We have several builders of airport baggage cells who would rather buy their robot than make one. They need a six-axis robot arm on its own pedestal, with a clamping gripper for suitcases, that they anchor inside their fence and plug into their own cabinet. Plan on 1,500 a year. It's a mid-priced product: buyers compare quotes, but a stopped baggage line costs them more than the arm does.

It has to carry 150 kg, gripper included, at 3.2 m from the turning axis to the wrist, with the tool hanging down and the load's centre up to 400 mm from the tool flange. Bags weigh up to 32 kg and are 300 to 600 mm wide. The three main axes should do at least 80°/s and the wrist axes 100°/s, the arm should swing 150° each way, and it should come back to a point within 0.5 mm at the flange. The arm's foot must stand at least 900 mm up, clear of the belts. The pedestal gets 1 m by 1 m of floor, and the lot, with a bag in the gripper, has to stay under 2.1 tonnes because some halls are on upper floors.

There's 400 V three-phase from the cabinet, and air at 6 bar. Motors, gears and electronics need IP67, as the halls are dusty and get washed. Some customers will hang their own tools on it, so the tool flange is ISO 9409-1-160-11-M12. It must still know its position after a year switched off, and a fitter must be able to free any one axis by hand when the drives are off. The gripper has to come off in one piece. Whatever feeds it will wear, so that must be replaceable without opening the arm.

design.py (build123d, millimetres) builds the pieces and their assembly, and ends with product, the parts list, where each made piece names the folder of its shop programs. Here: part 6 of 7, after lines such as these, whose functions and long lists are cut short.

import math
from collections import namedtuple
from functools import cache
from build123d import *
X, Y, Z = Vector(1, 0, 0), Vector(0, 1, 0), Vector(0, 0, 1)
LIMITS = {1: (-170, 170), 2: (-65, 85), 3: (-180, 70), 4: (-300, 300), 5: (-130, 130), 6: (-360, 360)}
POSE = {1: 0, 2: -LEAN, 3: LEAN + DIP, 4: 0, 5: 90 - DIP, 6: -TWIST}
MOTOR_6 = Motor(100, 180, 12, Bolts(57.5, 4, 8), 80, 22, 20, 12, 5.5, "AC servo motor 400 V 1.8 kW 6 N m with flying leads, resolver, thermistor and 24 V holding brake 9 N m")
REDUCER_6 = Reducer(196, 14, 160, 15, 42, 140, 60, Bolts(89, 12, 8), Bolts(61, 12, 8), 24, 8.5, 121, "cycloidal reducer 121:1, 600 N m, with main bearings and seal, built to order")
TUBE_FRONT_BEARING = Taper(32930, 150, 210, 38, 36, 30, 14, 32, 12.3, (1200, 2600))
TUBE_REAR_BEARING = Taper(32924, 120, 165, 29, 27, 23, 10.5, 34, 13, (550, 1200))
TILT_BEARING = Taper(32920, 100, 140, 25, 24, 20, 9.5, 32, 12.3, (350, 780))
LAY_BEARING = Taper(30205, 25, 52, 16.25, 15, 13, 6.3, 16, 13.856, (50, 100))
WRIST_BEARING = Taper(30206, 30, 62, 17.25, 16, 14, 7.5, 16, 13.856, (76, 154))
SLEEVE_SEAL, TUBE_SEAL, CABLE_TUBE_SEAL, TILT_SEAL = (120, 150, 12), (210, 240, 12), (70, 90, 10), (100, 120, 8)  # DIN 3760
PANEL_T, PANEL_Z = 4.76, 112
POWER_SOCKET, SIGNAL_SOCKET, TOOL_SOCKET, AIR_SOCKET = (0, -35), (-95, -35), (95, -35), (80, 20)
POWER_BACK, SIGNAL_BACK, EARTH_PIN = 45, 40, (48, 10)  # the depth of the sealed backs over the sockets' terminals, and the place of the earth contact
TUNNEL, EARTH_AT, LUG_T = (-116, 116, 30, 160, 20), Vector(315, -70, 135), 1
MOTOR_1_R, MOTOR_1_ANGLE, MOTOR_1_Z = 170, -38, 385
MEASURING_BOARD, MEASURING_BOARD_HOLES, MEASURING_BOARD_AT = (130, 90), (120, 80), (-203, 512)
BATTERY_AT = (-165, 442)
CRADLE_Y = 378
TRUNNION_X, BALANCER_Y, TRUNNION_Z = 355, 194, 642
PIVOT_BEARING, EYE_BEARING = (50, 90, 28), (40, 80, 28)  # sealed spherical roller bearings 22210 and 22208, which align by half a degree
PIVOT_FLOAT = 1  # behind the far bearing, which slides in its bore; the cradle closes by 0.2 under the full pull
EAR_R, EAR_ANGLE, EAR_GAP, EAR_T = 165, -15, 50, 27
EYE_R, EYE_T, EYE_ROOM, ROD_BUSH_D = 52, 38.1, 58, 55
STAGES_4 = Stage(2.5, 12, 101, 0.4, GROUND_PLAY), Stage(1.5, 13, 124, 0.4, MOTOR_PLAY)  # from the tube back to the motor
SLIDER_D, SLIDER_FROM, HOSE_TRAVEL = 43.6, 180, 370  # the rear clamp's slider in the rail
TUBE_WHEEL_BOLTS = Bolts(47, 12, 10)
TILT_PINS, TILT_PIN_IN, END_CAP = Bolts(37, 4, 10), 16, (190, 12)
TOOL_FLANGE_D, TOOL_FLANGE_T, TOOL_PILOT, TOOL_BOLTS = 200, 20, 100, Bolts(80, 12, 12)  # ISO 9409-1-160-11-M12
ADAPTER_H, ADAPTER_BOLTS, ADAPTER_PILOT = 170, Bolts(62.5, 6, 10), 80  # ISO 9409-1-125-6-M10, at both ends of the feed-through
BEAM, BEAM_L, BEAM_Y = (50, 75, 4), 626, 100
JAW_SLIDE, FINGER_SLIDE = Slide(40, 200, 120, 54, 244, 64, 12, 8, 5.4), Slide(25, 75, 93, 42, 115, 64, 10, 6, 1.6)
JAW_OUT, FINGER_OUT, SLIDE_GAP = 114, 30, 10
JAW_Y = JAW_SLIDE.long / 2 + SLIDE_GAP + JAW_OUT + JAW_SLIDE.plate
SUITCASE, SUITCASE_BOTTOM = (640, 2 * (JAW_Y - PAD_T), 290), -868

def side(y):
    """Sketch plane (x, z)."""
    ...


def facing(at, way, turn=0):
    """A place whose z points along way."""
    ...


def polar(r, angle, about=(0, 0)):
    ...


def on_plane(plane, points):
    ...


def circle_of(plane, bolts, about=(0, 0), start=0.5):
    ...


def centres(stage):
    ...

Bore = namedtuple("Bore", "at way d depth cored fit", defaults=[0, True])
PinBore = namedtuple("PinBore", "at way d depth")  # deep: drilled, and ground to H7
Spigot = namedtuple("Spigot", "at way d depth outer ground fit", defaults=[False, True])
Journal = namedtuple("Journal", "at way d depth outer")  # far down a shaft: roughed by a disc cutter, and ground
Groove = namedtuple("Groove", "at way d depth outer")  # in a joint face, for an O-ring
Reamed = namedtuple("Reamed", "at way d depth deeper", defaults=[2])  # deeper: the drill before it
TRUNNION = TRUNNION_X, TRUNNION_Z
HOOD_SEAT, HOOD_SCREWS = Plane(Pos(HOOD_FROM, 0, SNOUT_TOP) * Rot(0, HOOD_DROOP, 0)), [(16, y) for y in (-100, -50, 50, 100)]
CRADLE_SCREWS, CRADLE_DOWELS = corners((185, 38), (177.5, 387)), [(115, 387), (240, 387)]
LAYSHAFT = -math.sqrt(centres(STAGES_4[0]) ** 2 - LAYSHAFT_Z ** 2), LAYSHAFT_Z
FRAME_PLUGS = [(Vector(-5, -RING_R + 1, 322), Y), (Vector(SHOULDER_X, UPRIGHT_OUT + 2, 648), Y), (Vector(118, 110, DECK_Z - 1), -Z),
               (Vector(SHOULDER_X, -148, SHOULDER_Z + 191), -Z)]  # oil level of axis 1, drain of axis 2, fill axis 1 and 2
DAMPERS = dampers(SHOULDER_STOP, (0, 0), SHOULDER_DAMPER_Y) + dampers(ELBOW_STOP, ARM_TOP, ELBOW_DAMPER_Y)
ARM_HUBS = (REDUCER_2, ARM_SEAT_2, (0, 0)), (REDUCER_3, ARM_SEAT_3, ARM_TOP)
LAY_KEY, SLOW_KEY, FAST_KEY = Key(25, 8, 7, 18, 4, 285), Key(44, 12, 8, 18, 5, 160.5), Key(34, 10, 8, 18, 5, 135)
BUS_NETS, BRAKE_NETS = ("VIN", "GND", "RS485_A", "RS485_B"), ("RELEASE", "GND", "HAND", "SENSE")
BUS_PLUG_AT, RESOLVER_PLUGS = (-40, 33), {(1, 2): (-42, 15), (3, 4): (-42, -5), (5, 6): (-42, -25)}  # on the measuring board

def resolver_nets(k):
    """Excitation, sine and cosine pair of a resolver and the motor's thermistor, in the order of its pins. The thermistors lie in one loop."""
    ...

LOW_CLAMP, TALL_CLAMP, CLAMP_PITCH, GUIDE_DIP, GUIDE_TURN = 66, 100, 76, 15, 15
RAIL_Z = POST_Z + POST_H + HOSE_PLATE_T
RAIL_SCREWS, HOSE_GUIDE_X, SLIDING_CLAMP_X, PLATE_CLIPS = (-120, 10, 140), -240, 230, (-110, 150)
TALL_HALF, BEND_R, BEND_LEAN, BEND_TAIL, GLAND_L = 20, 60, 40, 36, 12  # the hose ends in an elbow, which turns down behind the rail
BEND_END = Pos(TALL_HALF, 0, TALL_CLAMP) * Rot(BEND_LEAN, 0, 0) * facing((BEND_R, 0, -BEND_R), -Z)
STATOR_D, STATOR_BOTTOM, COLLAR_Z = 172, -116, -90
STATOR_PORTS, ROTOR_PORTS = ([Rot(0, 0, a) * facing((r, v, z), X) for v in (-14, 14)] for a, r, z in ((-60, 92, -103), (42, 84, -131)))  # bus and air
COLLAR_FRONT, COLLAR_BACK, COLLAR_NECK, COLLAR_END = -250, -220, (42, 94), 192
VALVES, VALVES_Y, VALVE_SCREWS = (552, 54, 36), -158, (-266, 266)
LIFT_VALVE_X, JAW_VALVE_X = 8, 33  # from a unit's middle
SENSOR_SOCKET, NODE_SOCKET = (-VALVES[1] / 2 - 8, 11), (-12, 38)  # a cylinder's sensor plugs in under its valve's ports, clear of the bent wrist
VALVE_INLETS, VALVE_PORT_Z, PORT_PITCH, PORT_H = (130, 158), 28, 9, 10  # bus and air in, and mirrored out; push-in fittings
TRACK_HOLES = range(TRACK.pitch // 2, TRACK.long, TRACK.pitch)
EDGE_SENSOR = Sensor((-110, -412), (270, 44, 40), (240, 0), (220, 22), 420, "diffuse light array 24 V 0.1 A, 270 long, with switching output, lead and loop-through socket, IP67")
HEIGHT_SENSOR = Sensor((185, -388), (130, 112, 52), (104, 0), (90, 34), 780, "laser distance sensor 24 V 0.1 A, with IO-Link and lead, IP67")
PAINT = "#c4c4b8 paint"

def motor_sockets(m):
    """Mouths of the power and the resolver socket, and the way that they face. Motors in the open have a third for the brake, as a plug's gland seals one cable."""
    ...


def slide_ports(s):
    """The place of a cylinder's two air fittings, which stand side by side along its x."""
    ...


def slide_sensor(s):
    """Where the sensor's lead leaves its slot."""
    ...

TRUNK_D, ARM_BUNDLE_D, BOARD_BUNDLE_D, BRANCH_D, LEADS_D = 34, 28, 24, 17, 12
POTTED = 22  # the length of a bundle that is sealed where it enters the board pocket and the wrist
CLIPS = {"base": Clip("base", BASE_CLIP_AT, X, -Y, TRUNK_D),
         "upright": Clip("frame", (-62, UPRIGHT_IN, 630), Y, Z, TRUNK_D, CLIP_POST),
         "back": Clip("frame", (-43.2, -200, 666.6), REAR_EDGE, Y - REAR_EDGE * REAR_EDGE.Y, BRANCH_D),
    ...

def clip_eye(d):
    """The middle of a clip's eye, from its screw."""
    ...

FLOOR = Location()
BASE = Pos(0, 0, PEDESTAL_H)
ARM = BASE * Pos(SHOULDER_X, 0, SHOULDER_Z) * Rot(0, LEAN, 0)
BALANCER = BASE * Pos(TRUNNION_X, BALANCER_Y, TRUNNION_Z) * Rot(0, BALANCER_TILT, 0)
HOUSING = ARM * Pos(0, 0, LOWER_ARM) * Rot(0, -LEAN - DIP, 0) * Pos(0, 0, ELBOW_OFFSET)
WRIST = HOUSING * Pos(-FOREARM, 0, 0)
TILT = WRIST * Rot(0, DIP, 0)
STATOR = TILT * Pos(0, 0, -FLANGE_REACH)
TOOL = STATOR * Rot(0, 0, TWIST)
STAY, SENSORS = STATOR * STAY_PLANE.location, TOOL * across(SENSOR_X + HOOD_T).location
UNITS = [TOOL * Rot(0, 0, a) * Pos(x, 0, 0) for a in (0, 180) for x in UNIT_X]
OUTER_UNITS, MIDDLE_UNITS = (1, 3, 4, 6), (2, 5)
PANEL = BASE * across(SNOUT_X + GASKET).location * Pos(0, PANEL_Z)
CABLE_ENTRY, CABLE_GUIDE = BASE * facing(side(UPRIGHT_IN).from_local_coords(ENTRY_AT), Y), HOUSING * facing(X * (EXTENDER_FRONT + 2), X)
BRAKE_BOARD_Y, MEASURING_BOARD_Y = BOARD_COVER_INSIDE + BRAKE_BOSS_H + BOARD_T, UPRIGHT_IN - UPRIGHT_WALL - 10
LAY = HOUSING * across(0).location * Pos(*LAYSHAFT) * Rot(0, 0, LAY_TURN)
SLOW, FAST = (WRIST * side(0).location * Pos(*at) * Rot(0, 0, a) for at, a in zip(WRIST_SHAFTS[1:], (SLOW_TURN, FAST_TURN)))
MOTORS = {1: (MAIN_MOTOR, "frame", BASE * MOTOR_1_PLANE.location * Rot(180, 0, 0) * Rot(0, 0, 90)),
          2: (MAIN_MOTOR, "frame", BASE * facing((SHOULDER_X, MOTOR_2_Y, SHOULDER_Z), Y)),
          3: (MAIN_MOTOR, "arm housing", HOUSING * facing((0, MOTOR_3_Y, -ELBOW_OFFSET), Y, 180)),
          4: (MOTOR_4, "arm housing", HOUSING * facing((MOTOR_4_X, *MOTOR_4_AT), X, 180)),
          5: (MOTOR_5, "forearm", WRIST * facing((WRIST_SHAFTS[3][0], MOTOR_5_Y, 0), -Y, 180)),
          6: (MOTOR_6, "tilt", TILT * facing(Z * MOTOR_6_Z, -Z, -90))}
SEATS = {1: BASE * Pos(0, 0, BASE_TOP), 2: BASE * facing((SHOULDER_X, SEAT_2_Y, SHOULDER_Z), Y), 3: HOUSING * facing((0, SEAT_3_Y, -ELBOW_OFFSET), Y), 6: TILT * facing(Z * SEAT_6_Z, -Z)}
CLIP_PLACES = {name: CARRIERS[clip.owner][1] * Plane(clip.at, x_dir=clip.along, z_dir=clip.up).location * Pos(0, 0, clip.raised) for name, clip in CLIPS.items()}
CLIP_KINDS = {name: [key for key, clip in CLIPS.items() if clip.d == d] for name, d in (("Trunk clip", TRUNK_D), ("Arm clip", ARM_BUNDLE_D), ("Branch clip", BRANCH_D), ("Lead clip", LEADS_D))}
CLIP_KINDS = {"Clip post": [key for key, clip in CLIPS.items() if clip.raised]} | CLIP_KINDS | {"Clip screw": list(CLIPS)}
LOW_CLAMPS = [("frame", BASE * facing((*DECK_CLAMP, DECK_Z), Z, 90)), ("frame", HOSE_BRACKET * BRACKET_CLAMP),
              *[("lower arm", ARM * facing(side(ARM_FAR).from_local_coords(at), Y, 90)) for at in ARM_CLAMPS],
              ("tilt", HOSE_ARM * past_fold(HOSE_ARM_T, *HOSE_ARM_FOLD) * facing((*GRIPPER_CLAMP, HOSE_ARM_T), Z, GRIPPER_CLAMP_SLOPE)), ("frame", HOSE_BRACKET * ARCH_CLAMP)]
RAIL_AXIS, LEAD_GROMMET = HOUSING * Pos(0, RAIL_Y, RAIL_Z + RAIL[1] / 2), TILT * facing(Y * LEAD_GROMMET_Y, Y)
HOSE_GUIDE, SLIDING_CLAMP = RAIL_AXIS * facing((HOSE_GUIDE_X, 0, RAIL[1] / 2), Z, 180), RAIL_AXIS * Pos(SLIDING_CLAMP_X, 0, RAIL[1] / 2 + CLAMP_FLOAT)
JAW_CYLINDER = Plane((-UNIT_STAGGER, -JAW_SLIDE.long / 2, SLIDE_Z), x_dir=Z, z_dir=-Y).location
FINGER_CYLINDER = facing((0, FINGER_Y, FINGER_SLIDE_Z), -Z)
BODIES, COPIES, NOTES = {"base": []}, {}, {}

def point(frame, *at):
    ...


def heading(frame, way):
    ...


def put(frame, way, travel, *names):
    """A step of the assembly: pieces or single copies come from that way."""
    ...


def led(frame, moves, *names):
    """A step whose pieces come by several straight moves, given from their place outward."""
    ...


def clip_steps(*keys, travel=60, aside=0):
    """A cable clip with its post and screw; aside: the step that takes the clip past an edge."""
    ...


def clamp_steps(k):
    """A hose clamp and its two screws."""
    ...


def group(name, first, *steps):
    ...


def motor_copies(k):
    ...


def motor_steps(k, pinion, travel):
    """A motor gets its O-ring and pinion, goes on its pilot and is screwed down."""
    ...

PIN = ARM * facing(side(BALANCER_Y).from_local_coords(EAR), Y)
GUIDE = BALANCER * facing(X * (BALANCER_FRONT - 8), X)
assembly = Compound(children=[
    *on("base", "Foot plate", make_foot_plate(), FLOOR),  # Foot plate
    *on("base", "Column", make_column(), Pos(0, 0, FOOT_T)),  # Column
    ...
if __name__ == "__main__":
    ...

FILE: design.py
    # The six gears of the slow meshes are hobbed with stock, and go out to a gear grinder after hardening.
    MADE = {
        ("ductile iron", PAINT): ["Base", "Frame", "Cradle arm", "Balancer housing", "Balancer lid", "Lower arm", "Arm housing", "Tube shaft", "Extender", "Wrist housing", "Tilt housing"],
        ("ductile iron", "cast iron"): ["Piston"],
        ("aluminium A356", PAINT): ["Board cover", "Gear cover", "Wrist cover", "Cable cover"],
        ("mild steel S235", "#d6cfb4 paint"): ["Foot plate", "Column", "Gusset", "Rib", "Top plate"],
        ("mild steel S235", PAINT): ["Connector plate", "Tilt cap", "Hose bracket", "Hub bracket"],
        ("mild steel S235", "#e2e0da paint"): ["Connector hood", "Sync plate"],
        ("mild steel S235", "black paint"): ["Tube cover", "Hose arm", "Torque stay", "Sensor bracket"],
        ("acetal (POM)", "black plastic"): ["Hose slider"],
        ("structural steel S355", PAINT): ["Rod eye"],
        ("stainless steel 304", "stainless steel"): ["Finger"],
        ("steel C45", PAINT): ["Tilt head", "Rod guide"],
        ("alloy steel 42CrMo4", PAINT): ["Stop pin"],
        ("steel C45", "blackened steel"): ["Guide sleeve", "Cable sleeve", "Cable tube"],
        ("alloy steel 42CrMo4", "blackened steel"): ["Tool flange", "Tilt trunnion", "Eye pin"],
        ("hardened shaft steel", "ground steel"): ["Piston rod"],
        ("spring steel", "blackened steel"): ["Outer spring", "Middle spring", "Inner spring", "Hose spring"],
        ("case-hardening steel 16MnCr5", "steel"): ["Tube wheel", "Lay pinion", "Lay wheel", "Motor 4 pinion", "Tilt wheel", "Slow pinion", "Slow wheel", "Fast pinion", "Fast wheel", "Motor 5 pinion"],
        ("aluminium 6061-T6", PAINT): ["Large cap", "Middle cap", "Small cap"],
        ("aluminium 6061-T6", "anodised aluminium"): ["Hose post", "Hose plate", "Adapter", "Collar", "Beam", "Jaw"],
        ("aluminium 6061-T6", "black anodised aluminium"): ["Hose rail", "Rail plug", "Spool plate", "Gripper plate", "Jaw bar"],
        ("aluminium 5052-H32", "#e4e4e0 paint"): ["Jaw cover", "Middle jaw cover"],
        ("rubber NBR", "black rubber"): ["Jaw pad", "Button membrane", "Connector gasket", "Board gasket", "Gear gasket", "Wrist gasket", "Cable gasket", "Tilt gasket"],
        ("FR4", "green"): ["Measuring board"],
        ("FR4", "black"): ["Brake board"],
    }
    JAWS = range(1, len(UNITS) + 1)

    JAW_COVERS = dict(zip(OUTER_UNITS + MIDDLE_UNITS, COPIES["Jaw cover"] + COPIES["Middle jaw cover"]))
    STIFFENERS = COPIES["Gusset"] + COPIES["Rib"]
    UNDER_LAY_WHEEL = [copy for copy, at in zip(COPIES["Tube wheel screw"], circle_of(Plane.XY, TUBE_WHEEL_BOLTS)) if math.dist((at.X, at.Y), LAYSHAFT) < centres(STAGES_4[1])]
    PINIONS = {1: "Reducer 1 input gear-1", 2: "Reducer 2 input gear-1", 3: "Reducer 3 input gear-1", 4: "Motor 4 pinion-1", 5: "Motor 5 pinion-1", 6: "Reducer 6 input gear-1"}
    PRESSED = {  # what is pressed into or onto each piece
        "Reducer 1 carrier-1": ["Cable sleeve"], "Frame-1": ["Sleeve seal", "Cradle dowel", "Cradle diamond pin", "Pivot bearing outer ring-2"],
        "Balancer housing-1": ["Pivot bearing inner ring"], "Rod guide-1": ["Rod bush"], "Rod eye-1": ["Eye bearing outer ring"], "Eye pin-1": ["Eye bearing inner ring"], "Lower arm-1": ["Hub dowel", "Hub diamond pin"],
        "Arm housing-1": ["Gear cover dowel", "Diamond pin-1", "Tube seal", "Front bearing outer ring", "Rear bearing outer ring", "Layshaft bearing outer ring-1"],
        "Gear cover-1": ["Cable tube seal", "Layshaft bearing outer ring-2"], "Lay pinion-1": ["Lay wheel", "Layshaft bearing inner ring-1"], "Tube shaft-1": ["Front bearing inner ring", "Rear bearing inner ring"], "Tube wheel-1": ["Cable tube"],
        "Extender-1": ["Flange dowel-1", "Cable guide"], "Wrist housing-1": ["Flange dowel-2", "Wrist cover dowel", "Diamond pin-2", "Tilt seal", "Tilt bearing outer ring", *COPIES["Wrist bearing outer ring"][::2]],
        "Wrist cover-1": ["Large cap", "Middle cap", "Small cap", *COPIES["Wrist bearing outer ring"][1::2]],
        "Slow pinion-1": ["Slow wheel", *COPIES["Wrist bearing inner ring"][:2]], "Fast pinion-1": ["Fast wheel", *COPIES["Wrist bearing inner ring"][2:]],
        "Adapter-1": ["Tool dowel"], "Collar-1": ["Hose arm dowel"], "Spool plate-1": ["Gripper dowel", "Gripper diamond pin"],
        "Tilt trunnion-1": ["Tilt bearing inner ring-1", "Lead grommet"], "Tilt wheel-1": ["Tilt bearing inner ring-2", "Tilt wheel pin", "Tilt wheel cap"], "Tilt housing-1": ["Tilt wheel pin"],
        **{motor_copies(k)[1]: [PINIONS[k]] for k in MOTORS},
    }

    PAID_OUT = {"hose slider": HOSE_TRAVEL}  # as axes 4 and 5 wind the hose up, it draws the slider out against its spring

    def hinge(name, parent, child, frame, way, **more):
        return dict(name=name, type="hinge", on=parent, moves=child, at=point(frame, 0, 0, 0), axis=heading(frame, way), **more)

    def axis(k, parent, child, frame, way, **more):
        return hinge(f"axis {k}", parent, child, frame, way, range=[limit - POSE[k] for limit in LIMITS[k]], **more)

    def couple(follower, driver, ratio, *between, **more):
        return dict(follows=follower, drive=driver, ratio=ratio, between=between, **more)

    def ratio(stage):
        return -stage.wheel / stage.pinion

    def of_unit(k, name):
        count = len(COPIES[name]) // len(UNITS)
        return COPIES[name][(k - 1) * count:k * count]

    def jaw_steps(k):
        unit, cover_screws = UNITS[k - 1], of_unit(k, "Jaw cover screw")
        return [group(f"side unit {k}", [f"Jaw-{k}"], put(unit, Y, 30, f"Jaw pad-{k}"), put(unit, -Y, 60, f"Lift cylinder-{k}", f"Lift cylinder rods-{k}"), put(unit, -Y, 70, *of_unit(k, "Lift cylinder screw")),
                      put(unit, -Z, 130, f"Finger-{k}"), put(unit, -Z, 25, *of_unit(k, "Finger screw"))),
                put(unit, -Y, 100, f"@side unit {k}"), put(unit, -Y, 50, *of_unit(k, "Jaw bar screw")), put(unit, -Y, 40, *of_unit(k, "Jaw screw")),
                put(unit, -Y, 100, JAW_COVERS[k]), put(unit, -X, 20, *cover_screws[:2]), put(unit, X, 20, *cover_screws[2:])]

    def guide_steps(k):
        """A jaw's rail goes on its bar; the carriages are pushed along for the screws under them."""
        unit, carriages, screws = UNITS[k - 1], of_unit(k, "Jaw carriage"), of_unit(k, "Jaw rail screw")
        hidden = [copy for copy, x in zip(screws, TRACK_HOLES) if abs(abs(x - JAW_Y) - BEAM_Y) < 40]
        return group(f"jaw guide {k}", [f"Jaw bar-{k}"], put(unit, Z, 20, f"Jaw rail-{k}", *carriages), put(unit, Z, 30, *[copy for copy in screws if copy not in hidden]),
                     put(unit, Z, 30, *hidden) | {"aside": {copy: [round(90 * v, 3) for v in heading(unit, Y)] for copy in carriages}})

    def flange_steps(name, travel):
        """The screws of a flange of the forearm come from above and from below."""
        half = len(COPIES[name]) // 2
        return [led(HOUSING, [X * travel, way * 400], *copies) for way, copies in ((Z, COPIES[name][:half]), (-Z, COPIES[name][half:]))]

    # Both halves of every fit have a band. It lies on the size as drawn, which holds the fit's allowance.
    TURNED_BORES = {"Rod guide": [ROD_BUSH_D], "Tilt head": [MOTOR_6.spigot, REDUCER_6.body], "Tool flange": [TOOL_PILOT, REDUCER_6.pilot],
                    "Tube wheel": [CABLE_TUBE_SEAL[0]], "Tilt wheel": [END_CAP[0]], "Lay wheel": [LAY_KEY.shaft], "Slow wheel": [SLOW_KEY.shaft], "Fast wheel": [FAST_KEY.shaft]}
    SEAL_LANDS = {"Cable sleeve": SLEEVE_SEAL[0], "Cable tube": CABLE_TUBE_SEAL[0], "Tube shaft": TUBE_SEAL[0]}
    POSITIONS = {"Base": 0.1, "Frame": 0.15, "Balancer housing": 0.1, "Arm housing": 0.1, "Lower arm": 0.3}  # of the bores and trunnions of the largest castings; calibration takes out what is left
    GEAR_CUPS = [bearing.od for bearing in (TUBE_FRONT_BEARING, TUBE_REAR_BEARING, TILT_BEARING, LAY_BEARING, WRIST_BEARING)]
    PIVOT_RIM, CRADLE_JOINT = polar(PIVOT_BEARING[1] / 2 - 2, 90, TRUNNION), polar(30, 0, CRADLE_DOWELS[0])
    FITTING_FACES = {  # a point on each face that sets the balancer's float, or the step between axes 2 and 3
        "Frame": on_plane(side(2 * BALANCER_Y - CRADLE_Y - PIVOT_BEARING[2]), [PIVOT_RIM]) + on_plane(side(CRADLE_Y), [CRADLE_JOINT]),
        "Cradle arm": on_plane(side(CRADLE_Y + PIVOT_BEARING[2] + PIVOT_FLOAT), [PIVOT_RIM]) + on_plane(side(CRADLE_Y), [CRADLE_JOINT]),
        "Lower arm": [side(y).from_local_coords(polar(reducer.output / 2 - 5, 0, about)) for reducer, y, about in ARM_HUBS]}

    def band(at, d, size, position=0.06, ra=1.6):
        return dict(at=point(FLOOR, at), d=round(d, 3), size=size, position=position, ra=ra)

    def shaft_band(name, at, d):
        """Under a seal's lip h9, what is pressed in or carries a bearing js6, and a pilot h7."""
        tight = "js7" if name == "Balancer housing" else "js6"  # its trunnions are milled, and their load turns with them
        return band(at, d, "h9", ra=0.4) if d == SEAL_LANDS.get(name) else band(at, d, tight, POSITIONS.get(name, 0.06), 0.8) if d > round(d) else band(at, d, "h7")

    def machined_fits(name):
        for cut in NOTES[name].get("cuts", []):
            if isinstance(cut, Bore) and cut.fit and any(0 < od - cut.d < 0.1 for od in GEAR_CUPS):
                yield from (band(at + cut.way * cut.depth / 2, cut.d, "H6", 0.04) for at in cut.at)
            elif isinstance(cut, (Reamed, PinBore)) or isinstance(cut, Bore) and cut.fit:
                yield from (band(at + cut.way * (EAR_T if isinstance(cut, PinBore) else cut.depth) / 2, cut.d, "H7", POSITIONS.get(name, 0.06)) for at in cut.at)
            elif isinstance(cut, (Journal, Groove)) or isinstance(cut, Spigot) and cut.fit:
                yield from (dict(at=point(facing(at, cut.way), cut.d / 2 + 1.5, 0, cut.depth), place=0.05) for at in cut.at if not getattr(cut, "ground", False))  # its shoulder or floor
                yield from (shaft_band(name, at + cut.way * cut.depth / 2, cut.d) for at in cut.at if not isinstance(cut, Groove))

    def turned_fits(name):
        profile = NOTES[name].get("profile", [])
        for (r, start), (next_r, end) in zip(profile, profile[1:] + profile[:1]):
            d, middle = 2 * r, Z * (start + end) / 2
            if r == next_r and (0 < abs(d - round(d)) < 0.1 or d in (*TURNED_BORES.get(name, []), SEAL_LANDS.get(name))):
                yield shaft_band(name, middle, d) if end > start else band(middle, d, "H6" if name == "Lay wheel" else "H7")  # the smallest shrunk seat has the least grip to spare

    def close_fits(name):
        return [*machined_fits(name), *turned_fits(name), *[dict(at=point(FLOOR, at), place=0.05) for at in FITTING_FACES.get(name, [])]]

    def moves(*angles, jaws=0, fingers=0):
        return {f"axis {k}": a for k, a in enumerate(angles, 1)} | {f"jaw {k}": jaws for k in JAWS} | {f"finger {k}": fingers for k in JAWS}

    # Screws of M8 and over are class 12.9. All but the earth screw get thread locker, which also seals the holes that run through; it is no piece here
    # A press holds the balancer's springs while piston and eye pin go in, and the gears get their oil last; reducer 6 is greased for life
    ORDER = [
        {"put": ["Foot plate-1"]}, put(FLOOR, Z, 50, "Column"), put(FLOOR, Z, 1000, "Gusset", "Rib"), put(FLOOR, Z, 50, "Top plate"), put(FLOOR, Z, 30, "Guide sleeve"),
        group("reducer 1", ["Reducer 1 case", "Reducer 1 carrier", "Reducer 1 centre gear"], put(BASE, Z, 60, "Reducer 1 O-ring"), put(BASE, Z, 120, "Cable sleeve")),
        group("base", ["Base"], put(BASE, Z, 20, "Drain O-ring"), put(BASE, Y, 80, "Drain plug")),
        group("turret", ["Frame"], put(BASE, -Z, 100, "Sleeve seal"), put(BASE, -Z, 120, "@reducer 1"), put(BASE, -Z, 130, "Reducer 1 screw"), put(BASE, -Z, 90, "Stop pin"), put(BASE, -X, 50, "Stop pin screw"),
              put(BASE, -Z, 100, "@base"), put(BASE, -Z, 250, "Base screw")),
        put(BASE, Z, 100, "@turret"), *[led(BASE, [Z * 120, Vector(*polar(300, 45 + 90 * k))], *COPIES[name][2 * k:2 * k + 2]) for k in range(4) for name in ("Foot washer", "Foot bolt")],
        put(BASE, Y, 500, "Cable entry"), put(BASE, Y, 500, "Cable entry screw"), *clip_steps("upright", "back", "deck", travel=500), *clamp_steps(0), put(BASE, -Y, 30, "Sync plate"), put(BASE, -Y, 20, "Sync plate screw"),
        *motor_steps(1, PINIONS[1], 100), *[put(BASE, -way, 25, plug) for plug, (_, way) in zip(COPIES["Frame oil plug"], FRAME_PLUGS)],
        group("reducer 2", ["Reducer 2 case", "Reducer 2 carrier"], put(BASE, -Y, 70, "Reducer 2 O-ring")), put(BASE, Y, 150, "@reducer 2"), put(BASE, Y, 130, "Reducer 2 screw"), *motor_steps(2, PINIONS[2], 260),
        group("lower arm", ["Lower arm"], put(ARM, -Y, 30, "Hub dowel", "Hub diamond pin"), *[put(ARM, way, 30, copy) for copy, (_, way) in zip(COPIES["Damper"], DAMPERS)], *clip_steps("arm 1", "arm 2", travel=400, aside=14), *clamp_steps(2), *clamp_steps(3)),
        put(ARM, Y, 100, "@lower arm"), put(ARM, Y, 340, "Shoulder screw"),
        group("rod guide", ["Rod guide"], put(BALANCER, -X, 40, "Rod bush-1"), put(BALANCER, X, 40, "Rod bush-2")),
        group("rod", ["Rod eye"], put(BALANCER, -Y, 50, "Eye bearing outer ring", "Eye bearing inner ring"), put(BALANCER, X, 50, "Eye stud"), put(BALANCER, X, 60, "Piston rod")),
        group("balancer", ["Balancer housing"], put(BALANCER, -X, 140, "@rod guide"), put(BALANCER, -X, 40, "Rod guide screw"), put(BALANCER, -X, 420, "@rod"),
              put(BALANCER, X, 420, "Outer spring", "Middle spring", "Inner spring"), put(BALANCER, X, 100, "Piston"), put(BALANCER, X, 140, "Piston bolt"), put(BALANCER, X, 30, "Balancer lid"),
              put(BALANCER, X, 40, "Balancer lid screw", "Balancer plug"), put(BALANCER, -Y, 25, "Grease plug"), put(PIN, Z, 30, "Eye spacer-1"), put(PIN, -Z, 30, "Eye spacer-2"),
              *[put(BALANCER, way, 40, f"Pivot bearing outer ring-{k}", f"Pivot bearing inner ring-{k}") for k, way in ((1, Y), (2, -Y))]),
        put(BASE, Y, 600, "@balancer") | {"turn": dict(at=point(BALANCER, 0, 0, 0), axis=[0, 1, 0], angle=-11)},
        put(BASE, Y, 30, "Cradle dowel", "Cradle diamond pin"), put(BASE, Y, 60, "Cradle arm"), put(BASE, Y, 80, "Cradle screw"), put(ARM, Y, 150, "Eye pin"), put(ARM, Y, 60, "Eye pin screw"),
        # taper bearings go in parted: cones are pressed onto their shafts and cups into their housings, so that no press force crosses the rollers
        group("tube", ["Tube shaft"], put(HOUSING, X, 430, "Front bearing inner ring")),
        group("gear cover", ["Gear cover"], put(HOUSING, -X, 30, "Layshaft shim"), put(HOUSING, -X, 30, "Layshaft bearing outer ring-2")),
        group("layshaft", ["Lay pinion"], put(LAY, X, 20, "Lay key"), put(LAY, Z, 50, "Lay wheel"), put(LAY, -Z, 30, "Layshaft bearing inner ring-1")),
        group("tube gears", ["Tube wheel"], put(HOUSING, X, 100, *UNDER_LAY_WHEEL), put(HOUSING, Vector(0, *LAYSHAFT).normalized(), 100, "@layshaft")),
        group("reducer 3", ["Reducer 3 case", "Reducer 3 carrier"], put(HOUSING, -Y, 70, "Reducer 3 O-ring")), motor_steps(3, PINIONS[3], 160)[0], motor_steps(4, PINIONS[4], 110)[0],
        group("upper arm", ["Arm housing"], put(HOUSING, -X, 80, "Front bearing outer ring"), put(HOUSING, X, 120, "Rear bearing outer ring"),
              put(HOUSING, -X, 30, "Tube seal"), put(HOUSING, -X, 450, "@tube"), put(HOUSING, X, 120, "Rear bearing inner ring"),
              put(HOUSING, X, 110, "Layshaft bearing outer ring-1"), put(HOUSING, X, 90, "Tube shim"), put(HOUSING, X, 90, "Tube O-ring"), put(HOUSING, X, 110, "@tube gears"),
              put(HOUSING, X, 100, *[copy for copy in COPIES["Tube wheel screw"] if copy not in UNDER_LAY_WHEEL]), put(HOUSING, X, 80, "Cable tube"),
              put(LAY, Z, 30, "Layshaft bearing inner ring-2"), put(LAY, Z, 20, "Lay washer"), put(LAY, Z, 30, "Lay screw"),
              led(HOUSING, [X * -34, Y * -12, X * -90, Y * -150], "@motor 4"), put(HOUSING, -X, 50, "Motor 4 screw"),
              put(HOUSING, X, 20, "Gear cover dowel", "Diamond pin-1"), put(HOUSING, X, 70, "Gear gasket"), put(HOUSING, X, 70, "@gear cover"), put(HOUSING, X, 70, "Gear cover screw"),
              put(HOUSING, X, 30, "Cable tube seal", *COPIES["Housing oil plug"][1:]), put(HOUSING, Y, 140, "@reducer 3"), put(HOUSING, Y, 110, "Reducer 3 screw"), put(HOUSING, -Y, 25, "Housing oil plug-1"),
              *motor_steps(3, PINIONS[3], 160)[1:]),
        put(ARM, -Y, 100, "@upper arm"), put(ARM, Y, 200, "Elbow screw"), put(ARM, Y, 150, "Hub bracket"), put(ARM, Y, 150, "Hub bracket screw"), *clip_steps("shoulder", "elbow", "tool", travel=200),
        *clip_steps("nose", "motor 3", "gear case", travel=100), *clip_steps("base", travel=260, aside=-12),
        put(BASE, -Y, 170, "Measuring board standoff"), put(BASE, -Y, 160, "Measuring board"), put(BASE, -Y, 160, "Measuring board screw"), put(BASE, -Y, 170, "Battery"), put(BASE, -Y, 170, "Battery screw"),
        put(BASE, Y, 30, "Hose bracket"), put(BASE, Y, 35, "Hose bracket screw"), *clamp_steps(1), *clamp_steps(5),
        put(HOUSING, Z, 30, "Post stud"), put(HOUSING, Z, 30, "Hose post"),
        group("hose rail", ["Hose rail"], put(HOUSING, X, 170, "Hose slider"), put(HOUSING, X, 40, "Rail plug-2"), put(HOUSING, Y, 30, "Rail plug screw-2"), put(HOUSING, -X, 500, "Hose spring"),
              put(HOUSING, -X, 40, "Rail plug-1"), put(HOUSING, Y, 30, "Rail plug screw-1"), put(HOUSING, Z, 20, "Slider spacer"), put(HOUSING, Z, 30, "Hose guide", "Tall hose clamp"),
              put(HOUSING, Z, 180, "Hose guide screw"), led(HOUSING, [Z * 35.4, Y * -90], "Slider screw")),
        group("hose plate", ["Hose plate"], put(HOUSING, Z, 20, "@hose rail"), put(HOUSING, -Z, 25, "Hose rail screw"), *clip_steps("plate 1", "plate 2")),
        put(HOUSING, Z, 30, "@hose plate"), put(HOUSING, Z, 40, "Hose plate screw"),
        # the arm's harness is laid here, while tunnel and forearm are open; extender and wrist go on over its last branch
        put(BASE, X, 100, "Earth screw"),
        group("extender", ["Extender"], put(HOUSING, X, 20, "Flange dowel-1"), put(HOUSING, -X, 30, "Cable guide")), put(HOUSING, -X, 40, "@extender"), *flange_steps("Extender screw", 70),
        group("reducer 6", ["Reducer 6 case", "Reducer 6 carrier"], put(TILT, Z, 30, "Reducer 6 O-ring")), motor_steps(5, PINIONS[5], 300)[0], motor_steps(6, PINIONS[6], 80)[0],
        group("tilt housing", ["Tilt housing"], put(TILT, -Z, 20, "Tilt head O-ring"), put(TILT, Y, 40, "Trunnion O-ring-1"), put(TILT, -Y, 40, "Trunnion O-ring-2")),
        group("tilt", ["Tilt head"], *motor_steps(6, PINIONS[6], 80)[1:], put(TILT, Z, 210, "@tilt housing"), put(TILT, -Z, 60, "@reducer 6"), put(TILT, -Z, 90, "Reducer 6 screw"),
              put(TILT, -Z, 30, "Tool flange"), put(TILT, -Z, 40, "Tool flange screw")),
        group("slow shaft", ["Slow pinion"], put(SLOW, X, 30, "Slow key"), put(SLOW, Z, 50, "Slow wheel"), put(SLOW, -Z, 30, "Wrist bearing inner ring-1"), put(SLOW, Z, 30, "Wrist bearing inner ring-2")),
        group("wrist gears", ["Fast pinion"], put(FAST, X, 30, "Fast key"), put(FAST, -Z, 60, "Fast wheel"), put(FAST, -Z, 30, "Wrist bearing inner ring-3"), put(FAST, Z, 30, "Wrist bearing inner ring-4"),
              put(WRIST, -X, 150, "@slow shaft")),  # both shafts go in together, in mesh
        group("trunnion", ["Tilt trunnion"], put(WRIST, -Y, 60, "Tilt shim"), put(WRIST, -Y, 60, "Tilt bearing inner ring-1")), group("tilt wheel", ["Tilt wheel"], put(WRIST, Y, 60, "Tilt bearing inner ring-2")),
        group("wrist cover", ["Wrist cover"], put(WRIST, Y, 70, "Wrist shim"), put(WRIST, Y, 70, *COPIES["Wrist bearing outer ring"][1::2])),
        group("wrist", ["Wrist housing"], *[put(WRIST, way, 80, f"{name}-{k}") for k, way in ((1, Y), (2, -Y)) for name in ("Tilt seal", "Tilt bearing outer ring")],
              put(WRIST, -Y, 60, *COPIES["Wrist bearing outer ring"][::2]), put(WRIST, -X, 260, "@tilt"),
              put(WRIST, Y, 80, "@trunnion"), put(WRIST, Y, 90, "Tilt trunnion screw"), put(WRIST, -Y, 80, "@tilt wheel"), put(WRIST, -Y, 100, "Tilt wheel pin"),
              put(WRIST, -Y, 100, "Tilt wheel screw"), put(WRIST, -Y, 25, "Tilt wheel cap"), put(WRIST, Y, 60, "Lead grommet"), put(WRIST, -Y, 100, "@wrist gears"), *motor_steps(5, PINIONS[5], 300)[1:],
              put(WRIST, -Y, 20, "Wrist cover dowel", "Diamond pin-2"), put(WRIST, -Y, 70, "Wrist gasket"), put(WRIST, -Y, 70, "@wrist cover"), put(WRIST, -Y, 70, "Wrist cover screw"), put(WRIST, -Y, 25, "Large cap", "Middle cap", "Small cap", "Wrist oil plug"),
              put(WRIST, X, 20, "Flange dowel-2", "Wrist O-ring"), *clip_steps("wrist", "leads", travel=100)),
        put(HOUSING, -X, 40, "@wrist"), *flange_steps("Wrist screw", 55),
        group("adapter", ["Adapter"], put(TOOL, Z, 25, "Tool dowel")), put(TOOL, -Z, 30, "@adapter"), put(TOOL, -Z, 60, "Gripper screw"),
        group("clamp block", ["Collar"], put(STATOR, Y, 30, "Hose arm dowel"), put(STATOR, Y, 20, "Hose arm"), put(STATOR, -Y, 50, "Hose arm screw"), *clamp_steps(4), put(STAY, Z, 20, "Torque stay"), put(STAY, Z, 30, "Stay screw")),
        group("feed-through", ["Feedthrough rotor", "Feedthrough stator"], put(STATOR, Z, 90, "@clamp block"), put(STATOR, -X, 60, "Collar screw")),
        put(TOOL, -Z, 130, "@feed-through"), put(TOOL, -Z, 170, "Feedthrough screw"), put(STAY, -X, 40, "Stay spacer"), put(STAY, Z, 25, "Stay top screw"),
        group("spool plate", ["Spool plate"], put(TOOL, -Z, 30, "Gripper dowel", "Gripper diamond pin")), put(TOOL, -Z, 30, "@spool plate"), put(TOOL, -Z, 50, "Spool plate screw"),
        # the gripper is built, piped and tried on a bench, and goes on whole
        *[guide_steps(k) for k in JAWS], group("beams", ["Beam-1"], *[put(TOOL, -Z, 30, f"@jaw guide {k}") for k in JAWS], put(TOOL, Z, 30, "Beam-2"), put(TOOL, Z, 90, "Carriage screw")),
        *[jaw_steps(k)[0] for k in JAWS], group("sensors", ["Sensor bracket"], put(TOOL, X, 20, "Edge sensor", "Height sensor"), put(TOOL, -X, 30, "Sensor screw")),
        group("gripper", ["Gripper plate"], put(TOOL, -Z, 30, "@beams"),
              *[step for k in JAWS for step in (put(TOOL, -Z, 100, f"Jaw cylinder-{k}", f"Jaw cylinder rods-{k}"), put(TOOL, Z, 105, *of_unit(k, "Cylinder screw")))],
              put(TOOL, Z, 30, "Valve terminal"), put(TOOL, Z, 40, "Valve screw"), *[step for k in JAWS for step in jaw_steps(k)[1:]], put(TOOL, X, 80, "@sensors"), put(TOOL, Z, 30, "Sensor bracket screw")),
        put(TOOL, -Z, 100, "@gripper"), put(TOOL, -Z, 750, "Gripper plate screw"),
        # the hose pack is plugged in here, and the covers close
        group("connector plate", ["Connector plate"], put(BASE, X, 30, "Power socket", "Signal socket", "Air inlet"), put(BASE, -X, 20, "Socket nut"), put(BASE, -X, 20, "Signal socket back"),
              put(BASE, -X, 20, "Power socket back"), put(BASE, X, 40, "Power socket screw")),
        put(BASE, X, 50, "Connector gasket"), put(BASE, X, 50, "@connector plate"), put(BASE, X, 30, "Connector plate screw"), put(BASE, X, 100, "Connector hood"), put(BASE * HOOD_SEAT.location, Z, 25, "Hood screw"),
        group("board cover", ["Board cover"], put(BASE, Y, 30, "Button membrane"), put(BASE, Y, 30, "Brake board"), put(BASE, Y, 20, "Brake board screw"), put(BASE, -Y, 20, "Board cover plug")),
        put(BASE, -Y, 40, "Board gasket"), put(BASE, -Y, 40, "@board cover"), put(BASE, -Y, 40, "Board cover screw"),
        put(TILT, Z, 80, "Tilt gasket"), put(TILT, Z, 80, "Tilt cap"), put(TILT, Z, 80, "Tilt cap screw"),
        put(WRIST, Y, 70, "Cable gasket"), put(WRIST, Y, 70, "Cable cover"), put(WRIST, Y, 70, "Cable cover screw"), put(HOUSING, -Y, 30, "Tube cover"), put(HOUSING, -Y, 20, "Tube cover screw"), put(TOOL, -X, 700, "Suitcase"),
    ]

    MOTOR_CABLES = {1: (4, 16), 2: (4, 17.5), 3: (4, 16), 4: (1.5, 9), 5: (1, 7), 6: (0.5, 4)}  # mm2, and A at the axis's rated torque
    LAID_AFTER, GRIPPER_DONE = COPIES["Hose plate screw"][-1], COPIES["Jaw cover screw"][-1]
    PHASE_COLOURS, RESOLVER_COLOURS = ("brown", "black", "grey", "green-yellow"), ("white", "brown", "green", "yellow", "grey", "pink", "blue", "red")
    PHASE_PINS, BRAKE_PINS, WRIST_PLUG_KINDS = (1, 2, 6, 3), (4, 5), ("Mini-Fit 2x3", "Micro-Fit 2x5")

    def way_by(frame, *points):
        return [point(frame, *at) for at in points]

    def end(copy, by, place, **more):
        """A harness leaves a piece along the z of a place; its pins stand in a row along x."""
        return dict(on=copy, by=by, at=point(place, 0, 0, 0), out=heading(place, Z), row=heading(place, X), **more)

    def cable(kind, start, finish, nets=(), pins=((), ()), colours=(), amps=(), **more):
        cores = [[net, str(a), str(b), colour, current] for net, a, b, colour, current in zip(nets, *pins, colours, amps)]
        return {"kind": kind, "from": start, "to": finish} | ({"cores": cores} if cores else {}) | more

    def inline(body, by, place, **more):
        """One half of a plug pair that lies between two clips."""
        return dict(body=body, by=by, at=point(place, 0, 0, 0), out=heading(place, Z), row=heading(place, X), **more)

    def tilt_plugs(way, other):
        return {f"{name} 6": inline("forearm", plug, WRIST * facing((272, 166, z), way), mates=f"{other}.{name} 6") for name, plug, z in zip(("motor", "resolver"), WRIST_PLUG_KINDS, (-60, -42))}

    def hose_plugs(way, other):
        return {name: inline("arm housing", by, HOUSING * facing((sum(PLATE_CLIPS) / 2, 38, RAIL_Z + z), way), mates=f"{other}.{name}") for name, by, z in (("pack bus", "M12 5", 28), ("pack air", "fitting", 10))}

    def clips(*keys):
        return {f"{key} clip": dict(by=f"{name}-{k}", at=point(CLIP_PLACES[key], *clip_eye(CLIPS[key].d)), along=heading(CLIP_PLACES[key], X))
                for name, held in CLIP_KINDS.items() if name.endswith("clip") for k, key in enumerate(held, 1) if key in keys}

    def clamp(copy, place, height=LOW_CLAMP):
        return {copy: dict(by=copy, at=point(place, 0, 0, height), along=heading(place, X))}

    def potted(copy, at, deep):
        """The collar of a socket's back, which is filled once the terminals are made."""
        return dict(by=copy, at=point(PANEL, *at, -deep), along=heading(PANEL, -Z), after=COPIES["Connector plate screw"][-1])

    def hose(*via):
        return dict(via=via, cover="conduit 52")

    def sleeved(*via):
        return dict(via=via, cover="braid")

    def motor_ends(k):
        motor, _, place = MOTORS[k]
        plugs = ("M23 6", "M12 12", "M8 3") if k < 5 else WRIST_PLUG_KINDS
        angled = dict(exit=heading(BASE, (*polar(1, MOTOR_1_ANGLE + 180), 0))) if k == 1 else {}
        return {f"{name} {k}": end(motor_copies(k)[0], plug, place * facing(*socket, 90), **angled) for name, plug, socket in zip(("motor", "resolver", "brake"), plugs, motor_sockets(motor))}

    def motor_cables(k):
        """A power cable's screen is clamped in the base's socket, and a resolver cable's drain wire takes the last of its nine pins on the board."""
        (size, amps), first = MOTOR_CABLES[k], 9 * ((k - 1) % 2) + 1
        brake, pins = (f"brake {k}", (1, 3)) if k < 5 else (f"motor {k}", BRAKE_PINS)
        return [cable(f"4x{size} screened robot cable", "power", f"motor {k}", (f"U{k}", f"V{k}", f"W{k}", "PE"), (range(4 * k - 3, 4 * k + 1), PHASE_PINS), PHASE_COLOURS, (amps, amps, amps, 0)),
                cable("2x0.34 robot cable", "brakes", brake, (f"BRAKE{k}", "GND"), ((k, k + 6), pins), ("white", "blue"), (1, 1)),
                cable("8x0.14 screened robot cable, twisted pairs", f"resolvers {(k + 1) // 2}", f"resolver {k}", (*resolver_nets(k), "GND"), (range(first, first + 9), range(1, 10)),
                      (*RESOLVER_COLOURS, "screen"), [0.02] * 9)]

    def arm_harness():
        def panel(copy, at, by, deep, **more):
            return end(copy, by, PANEL * facing((*at, PANEL_T - deep), -Z), **more)

        def to_motor(k, start, lengths, frame, *points):
            return [[start, length, *way_by(frame, *points), f"{name} {k}"] for name, length in zip(("motor", "resolver", "brake"), lengths)]

        clamps = {name: hold for copy, (body, place) in zip(COPIES["Hose clamp"], LOW_CLAMPS) if body != "tilt" for name, hold in clamp(copy, place).items()}
        board_plugs = {"bus": BUS_PLUG_AT} | {f"resolvers {k}": at for k, at in enumerate(RESOLVER_PLUGS.values(), 1)}
        return dict(
            name="Arm", after=LAID_AFTER,
            ends={"power": panel("Power socket-1", POWER_SOCKET, "screw", 8, pitch=2.8), "signal": panel("Signal socket-1", SIGNAL_SOCKET, "solder", 12, pitch=2.5),
                  "tool": panel("Signal socket-2", TOOL_SOCKET, "solder", 12, pitch=2.5), "air": panel("Air inlet-1", AIR_SOCKET, "fitting", 12),
                  **{name: dict(board="Measuring board-1", ref=f"J{k}") for k, name in enumerate(board_plugs, 1)},
                  "brake supply": dict(board="Brake board-1", ref="J1"), "brakes": dict(board="Brake board-1", ref="J2"),
                  **hose_plugs(-X, "Hose pack"), **tilt_plugs(X, "Tilt"), **{name: plug for k in range(1, 6) for name, plug in motor_ends(k).items()}},
            holds=clips(*CLIPS.keys() - {"plate 2", "leads"}) | clamps
            | {"power back": potted("Power socket back-1", POWER_SOCKET, POWER_BACK + 6), "signal back": potted("Signal socket back-1", SIGNAL_SOCKET, SIGNAL_BACK - 3)}
            | {"window": dict(by="Cable entry-1", at=point(CABLE_ENTRY, 0, 0, POTTED / 2), along=heading(CABLE_ENTRY, -Z)),
               "guide": dict(by="Cable guide-1", at=point(CABLE_GUIDE, 0, 0, 12 - POTTED / 2), along=heading(CABLE_GUIDE, -Z), after=COPIES["Extender screw"][-1]),
               "wrist clip": clips("wrist")["wrist clip"] | dict(after=COPIES["Wrist screw"][-1])},
            runs=[["power", 46, "power back"], ["signal", 29, "signal back"], sleeved("power back", 190, *way_by(BASE, (255, 0, 80)), "base clip"),
                  *[sleeved(name, length, "base clip") for name, length in (("signal back", 195), ("tool", 305), ("air", 300))],
                  ["base clip", 1150, *way_by(BASE, (170, -185, 75), (60, -240, 55), (-70, -200, 45), (-120, -100, 45), (-60, -25, 100), (0, 0, 230), (-5, 0, 400)), "upright clip"],  # loose cables, which twist by 150 degrees a metre
                  sleeved("upright clip", 360, *way_by(BASE, (-60, -10, 695), (-115, 5, 670), (-110, 5, 590), (-98, -35, 540)), "window"),
                  *[["window", 295, *way_by(BASE, (-120, -175, MEASURING_BOARD_AT[1] + v), (-205, -180, MEASURING_BOARD_AT[1] + v)), name] for name, (_, v) in board_plugs.items()],
                  ["window", 230, *way_by(BASE, (-85, -160, 575), (-125, -185, 590)), "brake supply"],
                  sleeved("window", 260, *way_by(BASE, (-75, -155, 470), (-120, -180, 425)), "brakes"),
                  *to_motor(1, "upright clip", (305, 275, 285), BASE, (-25, -65, 705), (-5, -150, 690)),
                  sleeved("upright clip", 240, *way_by(BASE, (-42, -70, 715), (-45, -140, 700)), "back clip"),
                  *to_motor(2, "back clip", (360, 368, 375), BASE, (-50, -330, 720), (-90, -445, 770)),
                  sleeved("upright clip", 520, *way_by(BASE, (-36, -5, 690), (-36, 45, 712), (-42, 95, 675), (-65, 100, 570), (-105, 95, 470), (-118, 125, 408)), "deck clip"),
                  sleeved("deck clip", 810, *way_by(BASE, (-135, 380, 410), (-220, 540, 580), (-295, 470, 750)), "shoulder clip"),  # loops onto axis 2
                  sleeved("shoulder clip", 670, *way_by(ARM, (5, 250, 50), (-30, 220, 250)), "arm 1 clip"), sleeved("arm 1 clip", 256, "arm 2 clip"),
                  sleeved("arm 2 clip", 540, *way_by(ARM, (-20, 255, 1130), (-14, 275, 1245)), "elbow clip"),
                  sleeved("elbow clip", 845, *way_by(HOUSING, (35, 420, -150), (55, 410, 30), (-70, 300, 170), (-150, 120, 165)), "nose clip"),  # loops off axis 3, behind the arm housing
                  *to_motor(3, "nose clip", (536, 528, 522), HOUSING, (-190, -170, 60), (-235, -235, -110)),
                  *to_motor(4, "nose clip", (350, 350, 375), HOUSING, (-185, -140, 135), (-205, -195, 55)),
                  sleeved("nose clip", 600, *way_by(HOUSING, (-165, -150, 60), (-170, -200, -70), (-110, -280, -180)), "motor 3 clip"),
                  sleeved("motor 3 clip", 312, "gear case clip"),
                  sleeved("gear case clip", 1890, *way_by(HOUSING, (400, -160, -130), (460, -70, -60), (370, 0, 0), (0, 0, 0), (-900, 0, 0)), "guide"),  # twists along axis 4
                  sleeved("guide", 260, *way_by(WRIST, (478, 40, -8), (455, 120, -18)), "wrist clip"),
                  *[["wrist clip", length, *way_by(WRIST, (300, 172, z), (258, 128, z)), name] for name, length, z in (("motor 5", 245, 12), ("resolver 5", 230, -17))],
                  *to_motor(6, "wrist clip", (115, 110), WRIST),
                  sleeved("upright clip", 310, *way_by(BASE, (-25, 5, 545), (15, 85, 462)), "Hose clamp-1"),
                  hose("Hose clamp-1", 480, *way_by(BASE, (50, 380, 440), (90, 480, 560)), "Hose clamp-6", 805, *way_by(BASE, (95, 505, 880), (220, 500, 1030), (400, 510, 1035)), "Hose clamp-2"),  # arches over the balancer
                  hose("Hose clamp-2", 1470, *way_by(BASE, (400, 770, 850), (220, 720, 700), (-60, 620, 720), (-230, 470, 930)), "Hose clamp-3"),
                  hose("Hose clamp-3", 398, "Hose clamp-4"),
                  dict(via=["Hose clamp-4", 485, *way_by(ARM, (10, 385, 1080), (45, 330, 1200), (45, 305, 1245)), "tool clip",
                            890, *way_by(HOUSING, (60, 430, -150), (80, 420, 60), (-20, 310, 240), (-110, 130, 280)), "plate 1 clip"], cover="spiral"),  # loops off axis 3
                  ["plate 1 clip", 95, "pack bus"], ["plate 1 clip", 135, "pack air"]],
            cables=[*[each for k in MOTORS for each in motor_cables(k)],
                    cable("4x0.25 screened robot cable, twisted pairs", "signal", "bus", BUS_NETS, (range(1, 5), range(1, 5)), ("brown", "blue", "white", "green"), (0.2, 0.2, 0.02, 0.02)),
                    cable("4x1 robot cable", "signal", "brake supply", BRAKE_NETS, (range(5, 9), range(1, 5)), ("red", "blue", "white", "grey"), (5, 5, 1, 0.01)),
                    valve_bus("tool", "pack bus"), cable("black PU hose 10x6.5", "air", "pack air", d=10)])

    def tilt_harness():
        """The flying leads of motor 6."""
        amps, nets = MOTOR_CABLES[6][1], resolver_nets(6)
        power = zip(("U6", "V6", "W6", "PE", "BRAKE6", "GND"), PHASE_PINS + BRAKE_PINS, PHASE_COLOURS + ("white", "blue"), (amps, amps, amps, 0, 1, 1))
        return dict(
            name="Tilt", after=COPIES["Wrist screw"][-1],
            ends={"gland": end("Motor 6 stator-1", "lead", TILT * facing(Y * (MOTOR_6.square / 2), Y), pitch=1.8), **tilt_plugs(-X, "Arm")},
            holds=clips("leads") | {"grommet": dict(by="Lead grommet-1", at=point(LEAD_GROMMET, 0, 0, 6), along=heading(LEAD_GROMMET, Z))},
            runs=[["gland", 48, "grommet", 270, *way_by(WRIST, (10, 160, 15), (80, 175, 5)), "leads clip"], *[["leads clip", 85, f"{name} 6"] for name in ("motor", "resolver")]],
            wires=[[net, f"gland.{pin}", f"motor 6.{pin}", f"0.5 mm2 {colour} flex 600 V", current] for net, pin, colour, current in power] + [["GND", "gland.15", "resolver 6.9", "AWG26 black flex"]],  # the screens' drain
            cables=[cable("2x0.14 screened robot cable, twisted pair", "gland", "resolver 6", nets[k:k + 2], ((k + 7, k + 8), (k + 1, k + 2)), RESOLVER_COLOURS[k:k + 2], (0.02, 0.02)) for k in range(0, 8, 2)])

    def feed_through_ends(copy, frame, ports):
        return [end(copy, by, frame * port) for by, port in zip(("M12 5", "fitting"), ports)]

    def hose_pack():
        """The part that wears: it unplugs on the hose plate and at the feed-through, and is changed by itself."""
        bus, air = feed_through_ends("Feedthrough stator-1", STATOR, STATOR_PORTS)
        return dict(
            name="Hose pack", after=COPIES["Spool plate screw"][-1],
            ends={**hose_plugs(X, "Arm"), "stator bus": bus, "stator air": air},
            holds=clips("plate 2") | clamp("Tall hose clamp-1", SLIDING_CLAMP, TALL_CLAMP) | clamp("Hose clamp-5", LOW_CLAMPS[4][1])
            | {"gland": dict(by="Tall hose clamp-1", at=point(SLIDING_CLAMP * BEND_END, 0, 0, BEND_TAIL + 4), along=heading(SLIDING_CLAMP * BEND_END, Z)),
               "collar tie": dict(tie="Collar-1", at=point(STATOR, 150, (COLLAR_FRONT + COLLAR_BACK) / 2, COLLAR_Z - BRANCH_D / 2), along=heading(STATOR, X))},
            runs=[["pack bus", 95, "plate 2 clip"], ["pack air", 135, "plate 2 clip"],
                  sleeved("plate 2 clip", 440, *way_by(HOUSING, (250, 45, 272), (360, 70, 245), (350, 105, 270)), "gland"),  # a loop that rolls with the slider
                  ["gland", 150, "Tall hose clamp-1"],
                  hose("Tall hose clamp-1", 2640, *way_by(HOUSING, (0, -20, 430), (-240, -20, 420), (-350, -50, 360), (-480, -160, 80), (-590, -280, -260), (-730, -370, -580), (-860, -410, -790),
                                                          (-1010, -420, -840), (-1110, -390, -800), (-1160, -350, -670), (-1340, -410, -290)), "Hose clamp-5"),
                  ["Hose clamp-5", 185, *way_by(STATOR, (240, -246, -66), (195, -236, -100)), "collar tie"], ["collar tie", 165, "stator bus"], ["collar tie", 210, "stator air"]],
            cables=[valve_bus("pack bus", "stator bus"), cable("black PU hose 10x6.5", "pack air", "stator air", d=10)])

    def earth_harness():
        """Bonds the base. Frame, arm housing, wrist and tilt housing are bonded by their motors' earth cores."""
        pin = [a + b for a, b in zip(POWER_SOCKET, EARTH_PIN)]
        ends = dict(socket=end("Power socket-1", "screw", PANEL * facing((*pin, PANEL_T - 8), -Z)),
                    base=dict(on="Earth screw-1", by="ring M6", at=point(BASE, EARTH_AT), out=[0, 1, 0], row=[1, 0, 0]))
        return dict(name="Earth", after=LAID_AFTER, ends=ends, holds=dict(back=potted("Power socket back-1", pin, POWER_BACK + 6)),
                    runs=[["socket", 48, "back", 170, *way_by(BASE, (298, 45, 105), (305, 5, 138)), "base"]], wires=[["PE", "socket.1", "base.1", "4 mm2 green-yellow"]])

    def battery_harness():
        ends = dict(battery=end("Battery-1", "lead", BASE * facing((BATTERY_AT[0], MEASURING_BOARD_Y - 10, BATTERY_AT[1]), -Y), pitch=3), board=dict(board="Measuring board-1", ref="J5"))
        return dict(name="Battery", after="Battery screw-2", ends=ends, runs=[["battery", 80, "board"]], wires=[["VBAT", "battery.1", "board.1", "AWG24 red", 0.02], ["GND", "battery.2", "board.2", "AWG24 black", 0.02]])

    def valve_inlet(terminal, air, way=1):
        """Bus or air, into a valve terminal, or at its other end out of it."""
        return end(f"Valve terminal-{terminal}", "fitting" if air else "M12 5", TOOL * Rot(0, 0, 180 * (terminal - 1)) * facing((way * VALVE_INLETS[air], VALVES_Y + VALVES[1] / 2 - 2 + PORT_H, VALVE_PORT_Z - ADAPTER_H), Y))

    def valve_bus(start, finish):
        return cable("4x0.34 screened robot cable, twisted pairs", start, finish, ("TOOL_24V", "TOOL_0V", "CAN_H", "CAN_L"), (range(2, 6), range(2, 6)), ("red", "black", "white", "blue"), (0.9, 0.9, 0.02, 0.02))

    def gripper_harnesses():
        def link(name, a, b, length, points, *cables, after=GRIPPER_DONE):
            return dict(name=name, after=after, ends=dict(a=a, b=b), runs=[["a", length, *points, "b"]], cables=cables)

        bus, air = feed_through_ends("Feedthrough rotor-1", TOOL, ROTOR_PORTS)
        main, rotor_on, sensors_on = cable("black PU hose 10x6.5", "a", "b", d=10), COPIES["Stay top screw"][-1], COPIES["Sensor bracket screw"][-1]
        yield link("Valve bus lead", bus, valve_inlet(1, 0), 220, way_by(TOOL, (140, 60, -131), (132, 0, -138)), valve_bus("a", "b"), after=rotor_on)
        yield link("Valve air lead", air, valve_inlet(1, 1), 345, way_by(TOOL, (125, 102, -124), (172, 40, -135)), main, after=rotor_on)
        yield link("Valve bus link", valve_inlet(1, 0, -1), valve_inlet(2, 0), 175, [], valve_bus("a", "b"))
        yield link("Valve air link", valve_inlet(1, 1, -1), valve_inlet(2, 1), 255, [], main)
        pair, outer = [cable("red PU hose 6x4", "a", "b", d=6)] * 2, VALVES_Y - VALVES[1] / 2 + 2 - PORT_H
        sensor = cable("3x0.14 robot cable", "a", "b", ("SENSOR_24V", "SENSOR_0V", "POSITION"), ((1, 3, 4), (1, 2, 3)), ("brown", "blue", "black"), (0.02, 0.02, 0.01))
        (edge_y, edge_z), nets, colours = EDGE_SENSOR.at, ("SENSOR_24V", "HEIGHT", "SENSOR_0V", "EDGE"), ("brown", "white", "blue", "black")
        socket = TOOL * Pos(sum(VALVE_INLETS) / 2, VALVES_Y + NODE_SOCKET[0], NODE_SOCKET[1] - ADAPTER_H)
        yield link("Edge sensor", end("Valve terminal-1", "M8 4", socket, exit=heading(TOOL, (1, 0.5, 0))), end("Edge sensor-1", "lead", SENSORS * facing((-160, edge_z + EDGE_SENSOR.size[1] / 2, 16), Y), pitch=1.2),
                   430, way_by(TOOL, (270, -122, -140), (335, -145, -230)), cable("4x0.14 robot cable", "a", "b", nets, (range(1, 5), range(1, 5)), colours, (0.2, 0.01, 0.2, 0.01)), after=sensors_on)
        yield link("Height sensor", end("Edge sensor-1", "M8 4", SENSORS * facing((edge_y + EDGE_SENSOR.size[0] / 2, edge_z, 20), X)),
                   end("Height sensor-1", "lead", SENSORS * facing((HEIGHT_SENSOR.at[0] - HEIGHT_SENSOR.size[0] / 2, HEIGHT_SENSOR.at[1], 20), -X), pitch=1.2),
                   75, [], cable("3x0.14 robot cable", "a", "b", nets[:3], (range(1, 4), range(1, 4)), colours, (0.1, 0.01, 0.1)), after=sensors_on)
        for k, unit in zip(JAWS, UNITS):
            near = (k + 2) // 3
            # a jaw's cylinder is fed at its rear, from the terminal across the gripper
            for name, place, slide, terminal, valve, air, lead in (
                    ("Jaw", JAW_CYLINDER, JAW_SLIDE, 3 - near, unit * Rot(0, 0, 180) * Pos(JAW_VALVE_X, 0), (260, (1, -255, -205)), (240, (14, -272, -210))),
                    ("Lift", FINGER_CYLINDER, FINGER_SLIDE, near, unit * Pos(LIFT_VALVE_X, 0), (515, (6, -290, -160), (10, -305, -330)), (485, (14, -300, -185), (32, -312, -330)))):
                ends, after = (f"Valve terminal-{terminal}", f"{name} cylinder-{k}"), of_unit(k, "Jaw screw")[0]
                yield link(f"{name} air {k}", end(ends[0], "fitting", valve * facing((0, outer, VALVE_PORT_Z - ADAPTER_H), -Y), pitch=PORT_PITCH),
                           end(ends[1], "fitting", unit * place * slide_ports(slide) * Pos(0, 0, PORT_H), pitch=PORT_PITCH), air[0], way_by(valve, *air[1:]), *pair, after=after)
                yield link(f"{name} sensor {k}", end(ends[0], "M8 4", valve * Pos(0, VALVES_Y, -ADAPTER_H) * facing((0, *SENSOR_SOCKET), -Y)),
                           end(ends[1], "lead", unit * place * slide_sensor(slide), pitch=1.2), lead[0], way_by(valve, *lead[1:]), sensor, after=after)

    product = {
        "name": "six-axis industrial robot arm, 150 kg at 3.2 m, on a pedestal, with a suitcase gripper",
        "yearly": 1500,
        "pieces": {name: notes["entry"] for name, notes in NOTES.items() if "entry" in notes}
        | {name: dict(folder=name.lower().replace(" ", "_"), material=material, finish=finish) for (material, finish), names in MADE.items() for name in names},
        "bodies": BODIES,
        "joins": [[a, b, "weld"] for a in ("Foot plate-1", "Top plate-1") for b in ("Column-1", *STIFFENERS)] + [["Column-1", b, "weld"] for b in STIFFENERS]  # MAG fillet welds
        + [[copy, host, "press"] for host, names in PRESSED.items() for name in names for copy in COPIES.get(name, [name])]
        + [[f"Jaw pad-{k}", f"Jaw-{k}", "glue"] for k in JAWS] + [["Button membrane-1", "Board cover-1", "glue"], ["Collar-1", "Feedthrough stator-1", "clamp"]],
        "joints": [
            axis(1, "base", "frame", SEATS[1], Z), axis(2, "frame", "lower arm", SEATS[2], -Z), axis(3, "lower arm", "arm housing", SEATS[3], -Z),
            axis(4, "arm housing", "forearm", HOUSING, X, after=PAID_OUT), axis(5, "forearm", "tilt", WRIST, -Y, after=PAID_OUT), axis(6, "tilt", "flange", SEATS[6], Z),
            *[hinge(f"rotor {k}", body, f"rotor {k}", place, Z) for k, (_, body, place) in MOTORS.items()],
            hinge("centre gear", "frame", "centre gear", SEATS[1], Z), hinge("layshaft", "arm housing", "layshaft", LAY, Z),
            hinge("slow shaft", "forearm", "slow shaft", SLOW, Z), hinge("fast shaft", "forearm", "fast shaft", FAST, Z),
            hinge("balancer", "frame", "balancer", BALANCER, Y),
            dict(name="piston", type="slide", on="balancer", moves="piston", at=point(GUIDE, 0, 0, 0), axis=heading(BALANCER, -X)),
            dict(name="hose slider", type="slide", on="arm housing", moves="hose slider", at=point(RAIL_AXIS, SLIDING_CLAMP_X, 0, 0), axis=heading(HOUSING, -X), range=[0, HOSE_TRAVEL]),  # drawn out by the hose
            *[dict(name=f"jaw {k}", type="slide", on="flange", moves=f"jaw {k}", at=point(unit * JAW_CYLINDER, 0, 0, 0), axis=heading(unit, -Y), range=[-JAW_OUT, JAW_SLIDE.stroke - JAW_OUT]) for k, unit in zip(JAWS, UNITS)],
            *[dict(name=f"finger {k}", type="slide", on=f"jaw {k}", moves=f"finger {k}", at=point(unit * FINGER_CYLINDER, 0, 0, 0), axis=heading(unit, -Z), range=[-FINGER_OUT, FINGER_SLIDE.stroke - FINGER_OUT])
              for k, unit in zip(JAWS, UNITS)],
            dict(name="bag", type="slide", on="flange", moves="bag", at=point(TOOL, 0, 0, SUITCASE_BOTTOM), axis=heading(TOOL, -X), range=[0, 700], loose=True),  # the jaws grip it, and it has no guide
        ],
        "loops": [dict(between=["piston", "lower arm"], at=point(PIN, 0, 0, 0), axis=[0, 1, 0])],
